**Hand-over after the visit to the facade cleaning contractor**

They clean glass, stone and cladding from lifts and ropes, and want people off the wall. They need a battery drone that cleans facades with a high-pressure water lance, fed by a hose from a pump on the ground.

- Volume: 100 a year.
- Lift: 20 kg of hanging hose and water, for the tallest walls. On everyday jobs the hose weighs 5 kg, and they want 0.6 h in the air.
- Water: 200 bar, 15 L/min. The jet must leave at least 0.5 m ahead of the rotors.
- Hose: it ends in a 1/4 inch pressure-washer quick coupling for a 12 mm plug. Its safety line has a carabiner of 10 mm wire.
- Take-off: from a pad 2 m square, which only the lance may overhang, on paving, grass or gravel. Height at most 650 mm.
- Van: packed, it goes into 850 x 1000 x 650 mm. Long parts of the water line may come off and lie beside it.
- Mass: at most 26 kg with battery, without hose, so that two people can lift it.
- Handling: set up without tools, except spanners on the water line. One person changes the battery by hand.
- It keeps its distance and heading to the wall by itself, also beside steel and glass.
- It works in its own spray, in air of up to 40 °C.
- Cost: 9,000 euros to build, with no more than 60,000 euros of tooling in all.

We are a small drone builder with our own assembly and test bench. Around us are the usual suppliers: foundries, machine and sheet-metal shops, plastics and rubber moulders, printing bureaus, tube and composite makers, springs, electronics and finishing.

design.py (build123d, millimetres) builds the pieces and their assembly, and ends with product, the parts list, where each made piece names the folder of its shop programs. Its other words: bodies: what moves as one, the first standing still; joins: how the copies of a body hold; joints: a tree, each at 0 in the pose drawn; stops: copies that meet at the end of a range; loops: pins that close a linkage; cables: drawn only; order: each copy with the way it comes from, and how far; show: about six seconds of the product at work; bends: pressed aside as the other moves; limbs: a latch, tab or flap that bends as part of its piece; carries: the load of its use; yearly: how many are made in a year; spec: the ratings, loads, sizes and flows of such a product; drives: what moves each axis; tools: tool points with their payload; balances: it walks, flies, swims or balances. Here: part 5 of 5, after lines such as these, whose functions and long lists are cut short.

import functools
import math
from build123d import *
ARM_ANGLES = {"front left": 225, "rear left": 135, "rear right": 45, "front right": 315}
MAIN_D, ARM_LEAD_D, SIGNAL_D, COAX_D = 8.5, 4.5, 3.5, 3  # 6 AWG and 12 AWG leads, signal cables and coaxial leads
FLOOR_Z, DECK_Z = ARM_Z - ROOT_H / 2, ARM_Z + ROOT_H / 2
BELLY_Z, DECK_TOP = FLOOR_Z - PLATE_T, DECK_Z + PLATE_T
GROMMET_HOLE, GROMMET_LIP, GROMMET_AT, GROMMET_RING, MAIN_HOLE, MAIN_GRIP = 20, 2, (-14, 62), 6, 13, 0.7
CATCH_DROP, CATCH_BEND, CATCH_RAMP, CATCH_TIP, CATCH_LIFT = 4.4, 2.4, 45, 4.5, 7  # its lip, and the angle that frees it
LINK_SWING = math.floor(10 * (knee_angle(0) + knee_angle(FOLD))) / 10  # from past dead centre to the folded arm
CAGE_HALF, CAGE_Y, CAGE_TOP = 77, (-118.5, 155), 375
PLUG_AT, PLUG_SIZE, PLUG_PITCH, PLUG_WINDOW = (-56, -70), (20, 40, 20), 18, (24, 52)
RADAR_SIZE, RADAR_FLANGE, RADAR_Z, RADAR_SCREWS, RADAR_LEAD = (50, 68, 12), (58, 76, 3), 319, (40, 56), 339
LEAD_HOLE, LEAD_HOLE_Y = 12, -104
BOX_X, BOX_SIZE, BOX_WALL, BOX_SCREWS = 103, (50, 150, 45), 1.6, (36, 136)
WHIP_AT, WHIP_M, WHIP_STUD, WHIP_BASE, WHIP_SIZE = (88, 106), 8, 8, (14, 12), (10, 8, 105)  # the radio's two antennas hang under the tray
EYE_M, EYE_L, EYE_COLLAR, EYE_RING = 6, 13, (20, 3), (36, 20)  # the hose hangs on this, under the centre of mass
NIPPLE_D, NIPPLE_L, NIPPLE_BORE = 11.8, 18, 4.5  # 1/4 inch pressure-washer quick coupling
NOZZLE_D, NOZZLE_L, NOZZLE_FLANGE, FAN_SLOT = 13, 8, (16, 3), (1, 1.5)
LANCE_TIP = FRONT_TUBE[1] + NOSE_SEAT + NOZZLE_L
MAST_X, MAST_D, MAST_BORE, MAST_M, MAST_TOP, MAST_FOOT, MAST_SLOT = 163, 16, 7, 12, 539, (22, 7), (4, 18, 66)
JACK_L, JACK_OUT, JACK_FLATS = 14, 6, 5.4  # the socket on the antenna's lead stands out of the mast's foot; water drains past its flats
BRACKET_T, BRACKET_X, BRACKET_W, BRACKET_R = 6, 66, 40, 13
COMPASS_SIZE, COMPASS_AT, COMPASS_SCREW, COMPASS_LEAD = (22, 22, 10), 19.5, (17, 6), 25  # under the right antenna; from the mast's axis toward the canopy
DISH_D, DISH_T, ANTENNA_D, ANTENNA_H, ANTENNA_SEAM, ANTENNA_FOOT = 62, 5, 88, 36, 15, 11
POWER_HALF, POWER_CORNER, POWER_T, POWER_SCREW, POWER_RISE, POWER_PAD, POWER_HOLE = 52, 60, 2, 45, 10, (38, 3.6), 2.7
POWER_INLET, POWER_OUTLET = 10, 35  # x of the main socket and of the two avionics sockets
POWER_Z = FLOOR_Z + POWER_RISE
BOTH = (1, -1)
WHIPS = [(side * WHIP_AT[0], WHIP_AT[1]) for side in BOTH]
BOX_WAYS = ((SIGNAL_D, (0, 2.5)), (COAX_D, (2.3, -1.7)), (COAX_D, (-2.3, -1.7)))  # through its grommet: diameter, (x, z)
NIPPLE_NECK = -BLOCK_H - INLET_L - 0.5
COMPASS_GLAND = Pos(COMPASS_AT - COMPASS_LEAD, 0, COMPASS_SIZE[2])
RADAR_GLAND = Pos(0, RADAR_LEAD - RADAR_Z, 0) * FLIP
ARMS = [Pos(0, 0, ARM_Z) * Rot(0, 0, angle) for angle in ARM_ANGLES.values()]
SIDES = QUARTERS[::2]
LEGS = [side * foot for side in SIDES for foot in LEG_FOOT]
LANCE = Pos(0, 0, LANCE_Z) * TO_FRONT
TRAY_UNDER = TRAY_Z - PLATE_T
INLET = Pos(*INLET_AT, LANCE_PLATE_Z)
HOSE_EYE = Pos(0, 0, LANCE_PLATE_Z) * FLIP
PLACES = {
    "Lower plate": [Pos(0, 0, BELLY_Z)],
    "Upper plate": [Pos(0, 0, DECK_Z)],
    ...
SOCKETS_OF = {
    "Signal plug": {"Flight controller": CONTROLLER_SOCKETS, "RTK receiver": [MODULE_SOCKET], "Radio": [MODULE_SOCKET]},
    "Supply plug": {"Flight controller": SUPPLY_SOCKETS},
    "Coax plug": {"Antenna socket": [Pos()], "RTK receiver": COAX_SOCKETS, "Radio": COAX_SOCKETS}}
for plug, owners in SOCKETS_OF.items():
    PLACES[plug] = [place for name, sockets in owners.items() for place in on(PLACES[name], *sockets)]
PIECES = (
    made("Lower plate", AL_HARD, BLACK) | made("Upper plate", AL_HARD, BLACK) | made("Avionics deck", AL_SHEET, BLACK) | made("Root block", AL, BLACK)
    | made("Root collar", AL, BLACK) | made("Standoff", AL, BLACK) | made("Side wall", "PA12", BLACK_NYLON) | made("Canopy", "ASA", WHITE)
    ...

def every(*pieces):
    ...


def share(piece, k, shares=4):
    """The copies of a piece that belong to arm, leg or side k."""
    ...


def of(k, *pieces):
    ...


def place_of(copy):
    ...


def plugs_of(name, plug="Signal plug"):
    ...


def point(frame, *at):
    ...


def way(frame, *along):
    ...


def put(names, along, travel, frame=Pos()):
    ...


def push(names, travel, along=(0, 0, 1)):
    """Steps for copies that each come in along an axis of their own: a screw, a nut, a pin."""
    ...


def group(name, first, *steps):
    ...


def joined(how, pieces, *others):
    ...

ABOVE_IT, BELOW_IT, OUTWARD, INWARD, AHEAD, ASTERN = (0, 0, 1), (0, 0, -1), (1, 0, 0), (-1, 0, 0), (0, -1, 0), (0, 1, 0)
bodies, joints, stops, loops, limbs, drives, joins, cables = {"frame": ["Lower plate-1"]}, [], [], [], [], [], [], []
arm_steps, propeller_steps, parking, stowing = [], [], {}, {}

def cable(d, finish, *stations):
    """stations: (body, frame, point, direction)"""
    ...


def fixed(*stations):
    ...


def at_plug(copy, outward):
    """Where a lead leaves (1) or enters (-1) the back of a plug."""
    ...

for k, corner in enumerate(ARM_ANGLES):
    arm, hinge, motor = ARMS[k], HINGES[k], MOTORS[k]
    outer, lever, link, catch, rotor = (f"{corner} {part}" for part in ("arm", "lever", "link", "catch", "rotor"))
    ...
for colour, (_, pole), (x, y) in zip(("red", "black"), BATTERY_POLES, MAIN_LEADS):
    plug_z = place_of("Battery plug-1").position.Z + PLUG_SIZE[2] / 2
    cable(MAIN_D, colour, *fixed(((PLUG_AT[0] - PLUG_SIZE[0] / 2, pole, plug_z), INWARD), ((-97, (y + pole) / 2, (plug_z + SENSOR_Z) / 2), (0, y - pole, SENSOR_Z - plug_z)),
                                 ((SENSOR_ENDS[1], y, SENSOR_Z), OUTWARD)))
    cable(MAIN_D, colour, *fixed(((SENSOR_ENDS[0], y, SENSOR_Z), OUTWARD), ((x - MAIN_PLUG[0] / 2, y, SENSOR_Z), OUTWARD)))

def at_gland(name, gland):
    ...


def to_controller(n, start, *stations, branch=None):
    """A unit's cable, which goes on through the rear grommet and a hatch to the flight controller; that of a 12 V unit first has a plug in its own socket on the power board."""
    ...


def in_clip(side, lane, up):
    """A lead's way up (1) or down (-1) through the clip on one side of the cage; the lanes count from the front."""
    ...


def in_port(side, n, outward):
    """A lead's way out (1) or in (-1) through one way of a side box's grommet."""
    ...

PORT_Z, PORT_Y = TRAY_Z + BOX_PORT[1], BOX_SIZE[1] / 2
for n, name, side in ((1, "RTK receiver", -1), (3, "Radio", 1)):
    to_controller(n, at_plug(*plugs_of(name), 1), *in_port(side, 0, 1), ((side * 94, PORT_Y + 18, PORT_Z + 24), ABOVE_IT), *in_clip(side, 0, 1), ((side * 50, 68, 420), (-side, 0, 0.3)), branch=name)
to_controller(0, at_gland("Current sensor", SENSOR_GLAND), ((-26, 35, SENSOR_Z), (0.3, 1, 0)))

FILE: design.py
to_controller(2, at_gland("Radar", RADAR_GLAND), ((0, LEAD_HOLE_Y, RADAR_LEAD + 11), ABOVE_IT), ((0, LEAD_HOLE_Y, CAGE_TOP + 2), ABOVE_IT),
              ((-14, -85, 400), (-0.1, 1, 0.3)), ((-11, 30, 420), ASTERN), branch="Radar")
to_controller(4, at_gland("Compass", COMPASS_GLAND), *[((MAST_X - COMPASS_LEAD, 0, z), BELOW_IT) for z in (BELLY_Z + GROMMET_LIP, BELLY_Z - BRACKET_T - GROMMET_LIP)],
              ((115, 4, 430), (-1, 0.3, 0)), ((20, 54, 428), (-1, 0.4, 0)))
to_controller(5, ("frame", PLACES["Battery plug"][0], (0, PLUG_SIZE[1] / 2, PLUG_SIZE[2] / 2), ASTERN), ((-68, 0, 396), (0, 1, 0.3)), ((-42, 54, 424), (1, 0.6, 0.4)))
for n, side in enumerate(BOTH):
    x = BOX_WAYS[n + 1][1][0]
    cable(COAX_D, "black", ("frame", PLACES["Antenna"][n], (0, 0, ANTENNA_FOOT), BELOW_IT), ("frame", PLACES["Antenna socket"][n], (0, 0, -JACK_L), ABOVE_IT))
    drop = ((side * (MAST_X - 20), 0, 410), (-side, 0, 0))
    over = [((70, 36, 406), (-1, 0.7, 0)), ((-50, 84, 406), INWARD)] if side > 0 else [((-96, 30, 408), (0.3, 1, -0.1))]
    cable(COAX_D, "black", at_plug(plugs_of("Antenna socket", "Coax plug")[n], 1), *fixed(drop, *over, *in_clip(-1, 2 - n, -1), ((x - BOX_X, PORT_Y + 24, PORT_Z + 20), BELOW_IT), *in_port(-1, n + 1, -1)),
          at_plug(plugs_of("RTK receiver", "Coax plug")[n], -1))
    stud, lane = ((*WHIPS[n], TRAY_UNDER + WHIP_STUD), ABOVE_IT), in_clip(1, 3, 1)[0][0][1]
    over = [((WHIPS[n][0] + 12, WHIPS[n][1] - 6, PORT_Z + 9), (1, -0.9, 0))] if side > 0 else [
        *in_clip(-1, 3, 1), *[((end * 60, lane, CAGE_TOP + 18), OUTWARD) for end in (-1, 1)], *in_clip(1, 3, -1), ((BOX_X + x, PORT_Y + 22, PORT_Z + 20), BELOW_IT)]
    cable(COAX_D, "black", *fixed(stud, *over, *in_port(1, n + 1, -1)), at_plug(plugs_of("Radio", "Coax plug")[n], -1))
    cable(4, "red", *fixed(((side * POWER_OUTLET, 0, POWER_Z + POWER_T), ABOVE_IT), ((side * 41, 0, DECK_Z), ABOVE_IT)), at_plug(every("Supply plug")[n], -1))

gear_steps = []
for k, side in enumerate(("right", "left")):
    frame, leg = SIDES[k], LEGS[2 * k]

    def own(piece):
        return share(piece, k, 2)

    front, rear = own("Skid sleeve")
    tee_screws = [copy for kind in (0, 2) for copy in share("Tee screw", 2 * kind + k, 6)]
    rivets = [copy for kind in range(3) for copy in share("Tee rivet", 2 * kind + k, 6)]
    gear_steps += (
        group(f"{side} rail", own("Tray hanger"), put(own("Side rail"), ASTERN, 70), push(own("Rail tee"), 30, INWARD))
        + group(f"{side} side", own("Skid"), put(own("Foot tee")[:1], ASTERN, 210, frame), put(own("Foot tee")[1:], AHEAD, 210, frame), put([front], AHEAD, 160), put([rear], ASTERN, 135),
                push(own("Skid plug"), 20), put(own("Leg"), ABOVE_IT, 45, leg), put(own("Bar tee"), ABOVE_IT, 310, leg), put([f"@{side} rail"], ABOVE_IT, 210, leg),
                put(own("Leg socket"), ABOVE_IT, 40, leg), push(own("Leg bolt"), 40), push(own("Leg nut"), 12),
                push(tee_screws, 25), push([copy.replace("screw", "nut") for copy in tee_screws], 12), push(rivets, 15)))
    joins += joined("clamp", own("Skid"), own("Foot tee")) + joined("clamp", own("Leg"), own("Foot tee"), own("Bar tee"), own("Rail tee"))
    joins += joined("clamp", own("Side rail"), own("Rail tee")) + joined("glue", own("Leg"), own("Leg socket")) + joined("glue", own("Skid"), own("Skid plug"))
    joins += joined("press", own("Skid"), own("Skid sleeve"))  # the foam is stretched over the tube
    joins += [[f"Crossbar-{k + 1}", copy, "clamp"] for copy in [f"Bar tee-{2 - k}", f"Bar tee-{3 + k}"] + own("Bar block") + own("Bar cap")]

ROOT_BUSHES, FRONT_BUSHES = (share("Hose bush", k, 2) for k in range(2))
FLOOR_RUNNERS, TOP_RUNNERS = (share("Battery runner", k, 2) for k in range(2))
joins += (joined("clamp", ["Root tube-1"], every("Lance seat", "Lance cap")) + joined("glue", ["Coupler plug-1"], ["Root tube-1", "Coupler stud-1"])
          + joined("weld", ["Feed pipe-1"], ["Inlet nipple-1", "Coupler stud-1"]) + joined("weld", ["Front pipe-1"], ["Lance ferrule-1"])
          + joined("glue", ["Front tube-1"], ["Coupler sleeve-1", "Lance ferrule-1"]) + joined("glue", ["Lower plate-1"], every("Canopy gasket"))
          + joined("glue", ["Controller damper-1"], ["Avionics deck-1", "Flight controller-1"]) + joined("glue", ["Cage-1"], every("Battery pad", "Cable clip") + TOP_RUNNERS)
          + joined("glue", ["Tray-1"], every("Box gasket") + FLOOR_RUNNERS) + joined("solder", ["Power board-1"], every("Arm socket", "Main socket"))
          + joined("glue", every("Mast"), every("Antenna socket")))
joins += joined("snap", every("Side box"), every("Box grommet")) + joined("snap", ["Lower plate-1"], every("Main grommet")) + joined("snap", ["Mast bracket-1"], every("Bracket grommet"))
joins += joined("press", ["Feed pipe-1"], ROOT_BUSHES) + joined("press", ["Front pipe-1"], FRONT_BUSHES)  # the split rubber rings are sprung over the pipes
# these are clinched into the sheet
joins += joined("press", ["Cage-1"], every("Gate nut")) + joined("press", ["Gate-1"], every("Gate screw"))
# plugs are held by their sprung contacts and pull out by hand
joins += joined("press", ["Battery-1"], every("Battery plug")) + joined("press", every("Arm socket", "Main socket"), every("Arm plug", "Main plug"))
joins += [join for plug, owners in SOCKETS_OF.items() for name in owners for join in joined("press", every(name), plugs_of(name, plug))]
MODULE_PLUGS = [copy for name in ("Radio", "RTK receiver") for plug in ("Signal plug", "Coax plug") for copy in plugs_of(name, plug)]

order = (
    gear_steps + [{"put": ["@left side"]}] + put(every("Crossbar"), OUTWARD, 120)
    + group("root lance", ["Feed pipe-1"], put(["Inlet nipple-1"], BELOW_IT, 12), put(["Coupler stud-1"], AHEAD, 12), push(ROOT_BUSHES, 20, (0, -1, 0)), put(["Root tube-1"], AHEAD, 580),
            put(["Coupler plug-1"], AHEAD, 70), put(["Coupler seal-1"], AHEAD, 12), put(["Back-up ring-1"], AHEAD, 12))
    + group("lance mount", ["Lance plate-1"], push(["Hose eye-1"], 20), push(["Eye nut-1"], 15), put(every("Lance seat"), ABOVE_IT, 15), push(every("Lance seat screw"), 15),
            put(every("Tray post"), ABOVE_IT, 15), push(every("Post screw"), 15))
    + put(every("Bar block"), ABOVE_IT, 20) + put(["@lance mount"], ABOVE_IT, 60) + put(every("Bar cap"), BELOW_IT, 25) + push(every("Bar screw"), 65)
    + put(["@root lance"], ABOVE_IT, 90) + put(every("Lance cap"), ABOVE_IT, 25) + push(every("Lance cap screw"), 30) + put(["Inlet union-1"], BELOW_IT, 35)
    + group("cage", ["Cage-1"], push(every("Gate nut", "Cage grommet"), 10), push(every("Radar"), 10), push(every("Radar screw"), 15),
            push(every("Battery pad", "Cable clip") + TOP_RUNNERS, 15))
    + group("battery bay", ["Tray-1"], put(every("Box gasket", "Battery stop") + FLOOR_RUNNERS, ABOVE_IT, 10), push(every("Stop screw")[:2], 15),
            put(every("Radio", "RTK receiver"), ABOVE_IT, 15), push(every("Module screw"), 12), push(MODULE_PLUGS, 10), put(every("Side box"), ABOVE_IT, 30), push(every("Box screw"), 15), push(every("Box grommet"), 10))
    + put(["@battery bay"], OUTWARD, 380) + push(every("Tray screw"), 15) + push(every("Link antenna"), 15) + push(every("Link antenna nut"), 12)
    + [{"put": ["@cage"], "path": [[0, 0, 50], [0, 320, 0]]}] + push(every("Cage screw") + every("Stop screw")[2:], 15) + push(every("Cage nut"), 12)
    + put(["@right side"], OUTWARD, 60) + push(every("Hanger screw"), 55) + push(every("Hanger nut"), 12)
    + push(every("Tee screw")[8:16], 25) + push(every("Tee nut")[8:16], 12)
    + group("power board", ["Power board-1"], put(every("Arm socket"), ABOVE_IT, 10), put(every("Main socket"), BELOW_IT, 10))
    + group("floor", ["Lower plate-1"], put(every("Board standoff"), ABOVE_IT, 12), push(every("Board screw")[:4], 12), put(every("Grommet", "Main grommet"), ABOVE_IT, 10),
            put(["@power board"], ABOVE_IT, 35), push(every("Board screw")[4:], 12), push(every("Current sensor"), 15), put(every("Main plug"), BELOW_IT, 15), push(every("Sensor screw"), 25),
            put(every("Standoff"), ABOVE_IT, 15), push(every("Standoff screw")[:4], 15), put(every("Mast bracket"), BELOW_IT, 10), push(every("Bracket screw"), 20), push(every("Bracket nut", "Bracket grommet"), 12),
            put(every("Side wall"), ABOVE_IT, 55), push(every("Wall screw")[:8], 15),
            put(every("Canopy gasket"), ABOVE_IT, 15))
    + put(["@floor"], ABOVE_IT, 40) + push(every("Socket screw"), 60) + put(every("Root block"), ABOVE_IT, 55) + push(every("Corner seal"), 15) + arm_steps
    + [{"put": [plug], "path": [[9 * v for v in way(place_of(plug), *OUTWARD)], [0, 0, 50]]} for plug in every("Arm plug")]
    + put(["Upper plate-1"], ABOVE_IT, 20) + push(every("Root key"), 20) + push(every("Root bolt"), 70)
    + [{"put": [nut for nut in every("Root nut") if end * place_of(nut).position.Y > 0], "path": [[0, 0, -14], [0, 130 * end, 0]]} for end in BOTH]
    + push(every("Wall screw")[8:], 15) + put(["Avionics deck-1"], ABOVE_IT, 10) + push(every("Standoff screw")[4:], 15)
    + group("compass", ["Antenna dish-1"], push(every("Compass"), 10), push(every("Compass screw"), 15))
    + [step for k, dish in enumerate(("@compass", "Antenna dish-2"), 1) for step in group(
        f"mast {k}", [f"Mast-{k}"], put([dish], ABOVE_IT, 30), put([f"Antenna-{k}"], ABOVE_IT, 20), push([f"Antenna socket-{k}"], 12)) + put([f"@mast {k}"], ABOVE_IT, 30)]
    + push(every("Mast nut"), 20) + push(plugs_of("Antenna socket", "Coax plug"), 10)
    + put(["Controller damper-1"], ABOVE_IT, 10) + put(["Flight controller-1"], ABOVE_IT, 10) + push(plugs_of("Flight controller") + every("Supply plug"), 10)
    + put(["Canopy-1"], ABOVE_IT, 125) + push(every("Canopy screw"), 15) + propeller_steps
    + group("front lance", ["Front pipe-1"], put(["Lance ferrule-1"], AHEAD, 12), push(FRONT_BUSHES, 20, (0, -1, 0)), put(["Front tube-1"], ASTERN, 940), put(["Coupler sleeve-1"], ASTERN, 90),
            put(["Nozzle seal-1"], AHEAD, 10), put(["Nozzle-1"], AHEAD, 10), put(["Nozzle holder-1"], AHEAD, 25))
    + put(["@front lance"], AHEAD, 40) + put(["Battery-1"], ASTERN, 290) + group("gate", ["Gate-1"], push(every("Gate screw"), 15))
    + [{"put": ["@gate"], "path": [[0, 0, 6], [0, 70, 0]]}, {"put": every("Battery plug"), "path": [[0, 0, 24], [0, -90, 0]]}])


def at_each_corner(joint, value):
    return {f"{corner} {joint}": value for corner in ARM_ANGLES}


product = {
    "name": "ULS-facade cleaning drone",
    "yearly": 100,
    "pieces": PIECES,
    "bodies": bodies,
    "joins": joins,
    "joints": joints,
    "stops": stops,
    "loops": loops,
    "limbs": limbs,
    "bends": [of(k, "Lever catch", "Lever") for k in range(len(ARMS))],
    "drives": drives,
    "tools": [{"on": "Hose eye-1", "at": point(HOSE_EYE, 0, 0, sum(EYE_RING) / 2), "payload_kg": 20}, {"on": "Nozzle-1", "at": point(LANCE, 0, 0, LANCE_TIP), "payload_kg": 0}],
    "balances": True,
    "cables": cables,
    "order": order,
    "carries": [{"on": ["Hose eye-1"], "newtons": 200}],
    "show": [{"light": True, "seconds": 0.3}, {"move": {rotor: 1440 + parked for rotor, parked in parking.items()}, "seconds": 2.5, "steady": True},
             {"move": stowing | at_each_corner("catch", CATCH_LIFT), "seconds": 0.6}, {"move": at_each_corner("link", LINK_SWING), "seconds": 1.2},
             {"move": at_each_corner("link", 0), "seconds": 1}, {"move": dict.fromkeys(stowing, 0) | at_each_corner("catch", 0), "seconds": 0.5}],
    "spec": {
        "grams": 20400, "size": [None, None, 580], "volts": 51.8, "watts": 3500, "run_hours": 0.6,  # with 5 kg of hose; the full 20 kg takes 6700 W, for 0.2 h
        "loads": [{"on": "Nozzle-1", "newtons": 50, "way": [0, 1, 0]}, {"in": "Feed pipe-1", "bar": 200}, {"on": "Hub-1", "newtons": 150, "way": [0, 0, 1]}],
        "flows": [{"of": "water", "bar": 200, "in": point(INLET, 0, 0, NIPPLE_NECK - NIPPLE_L + 2), "out": point(LANCE, 0, 0, LANCE_TIP - NOZZLE_L + 1), "bore": 4}]},
}
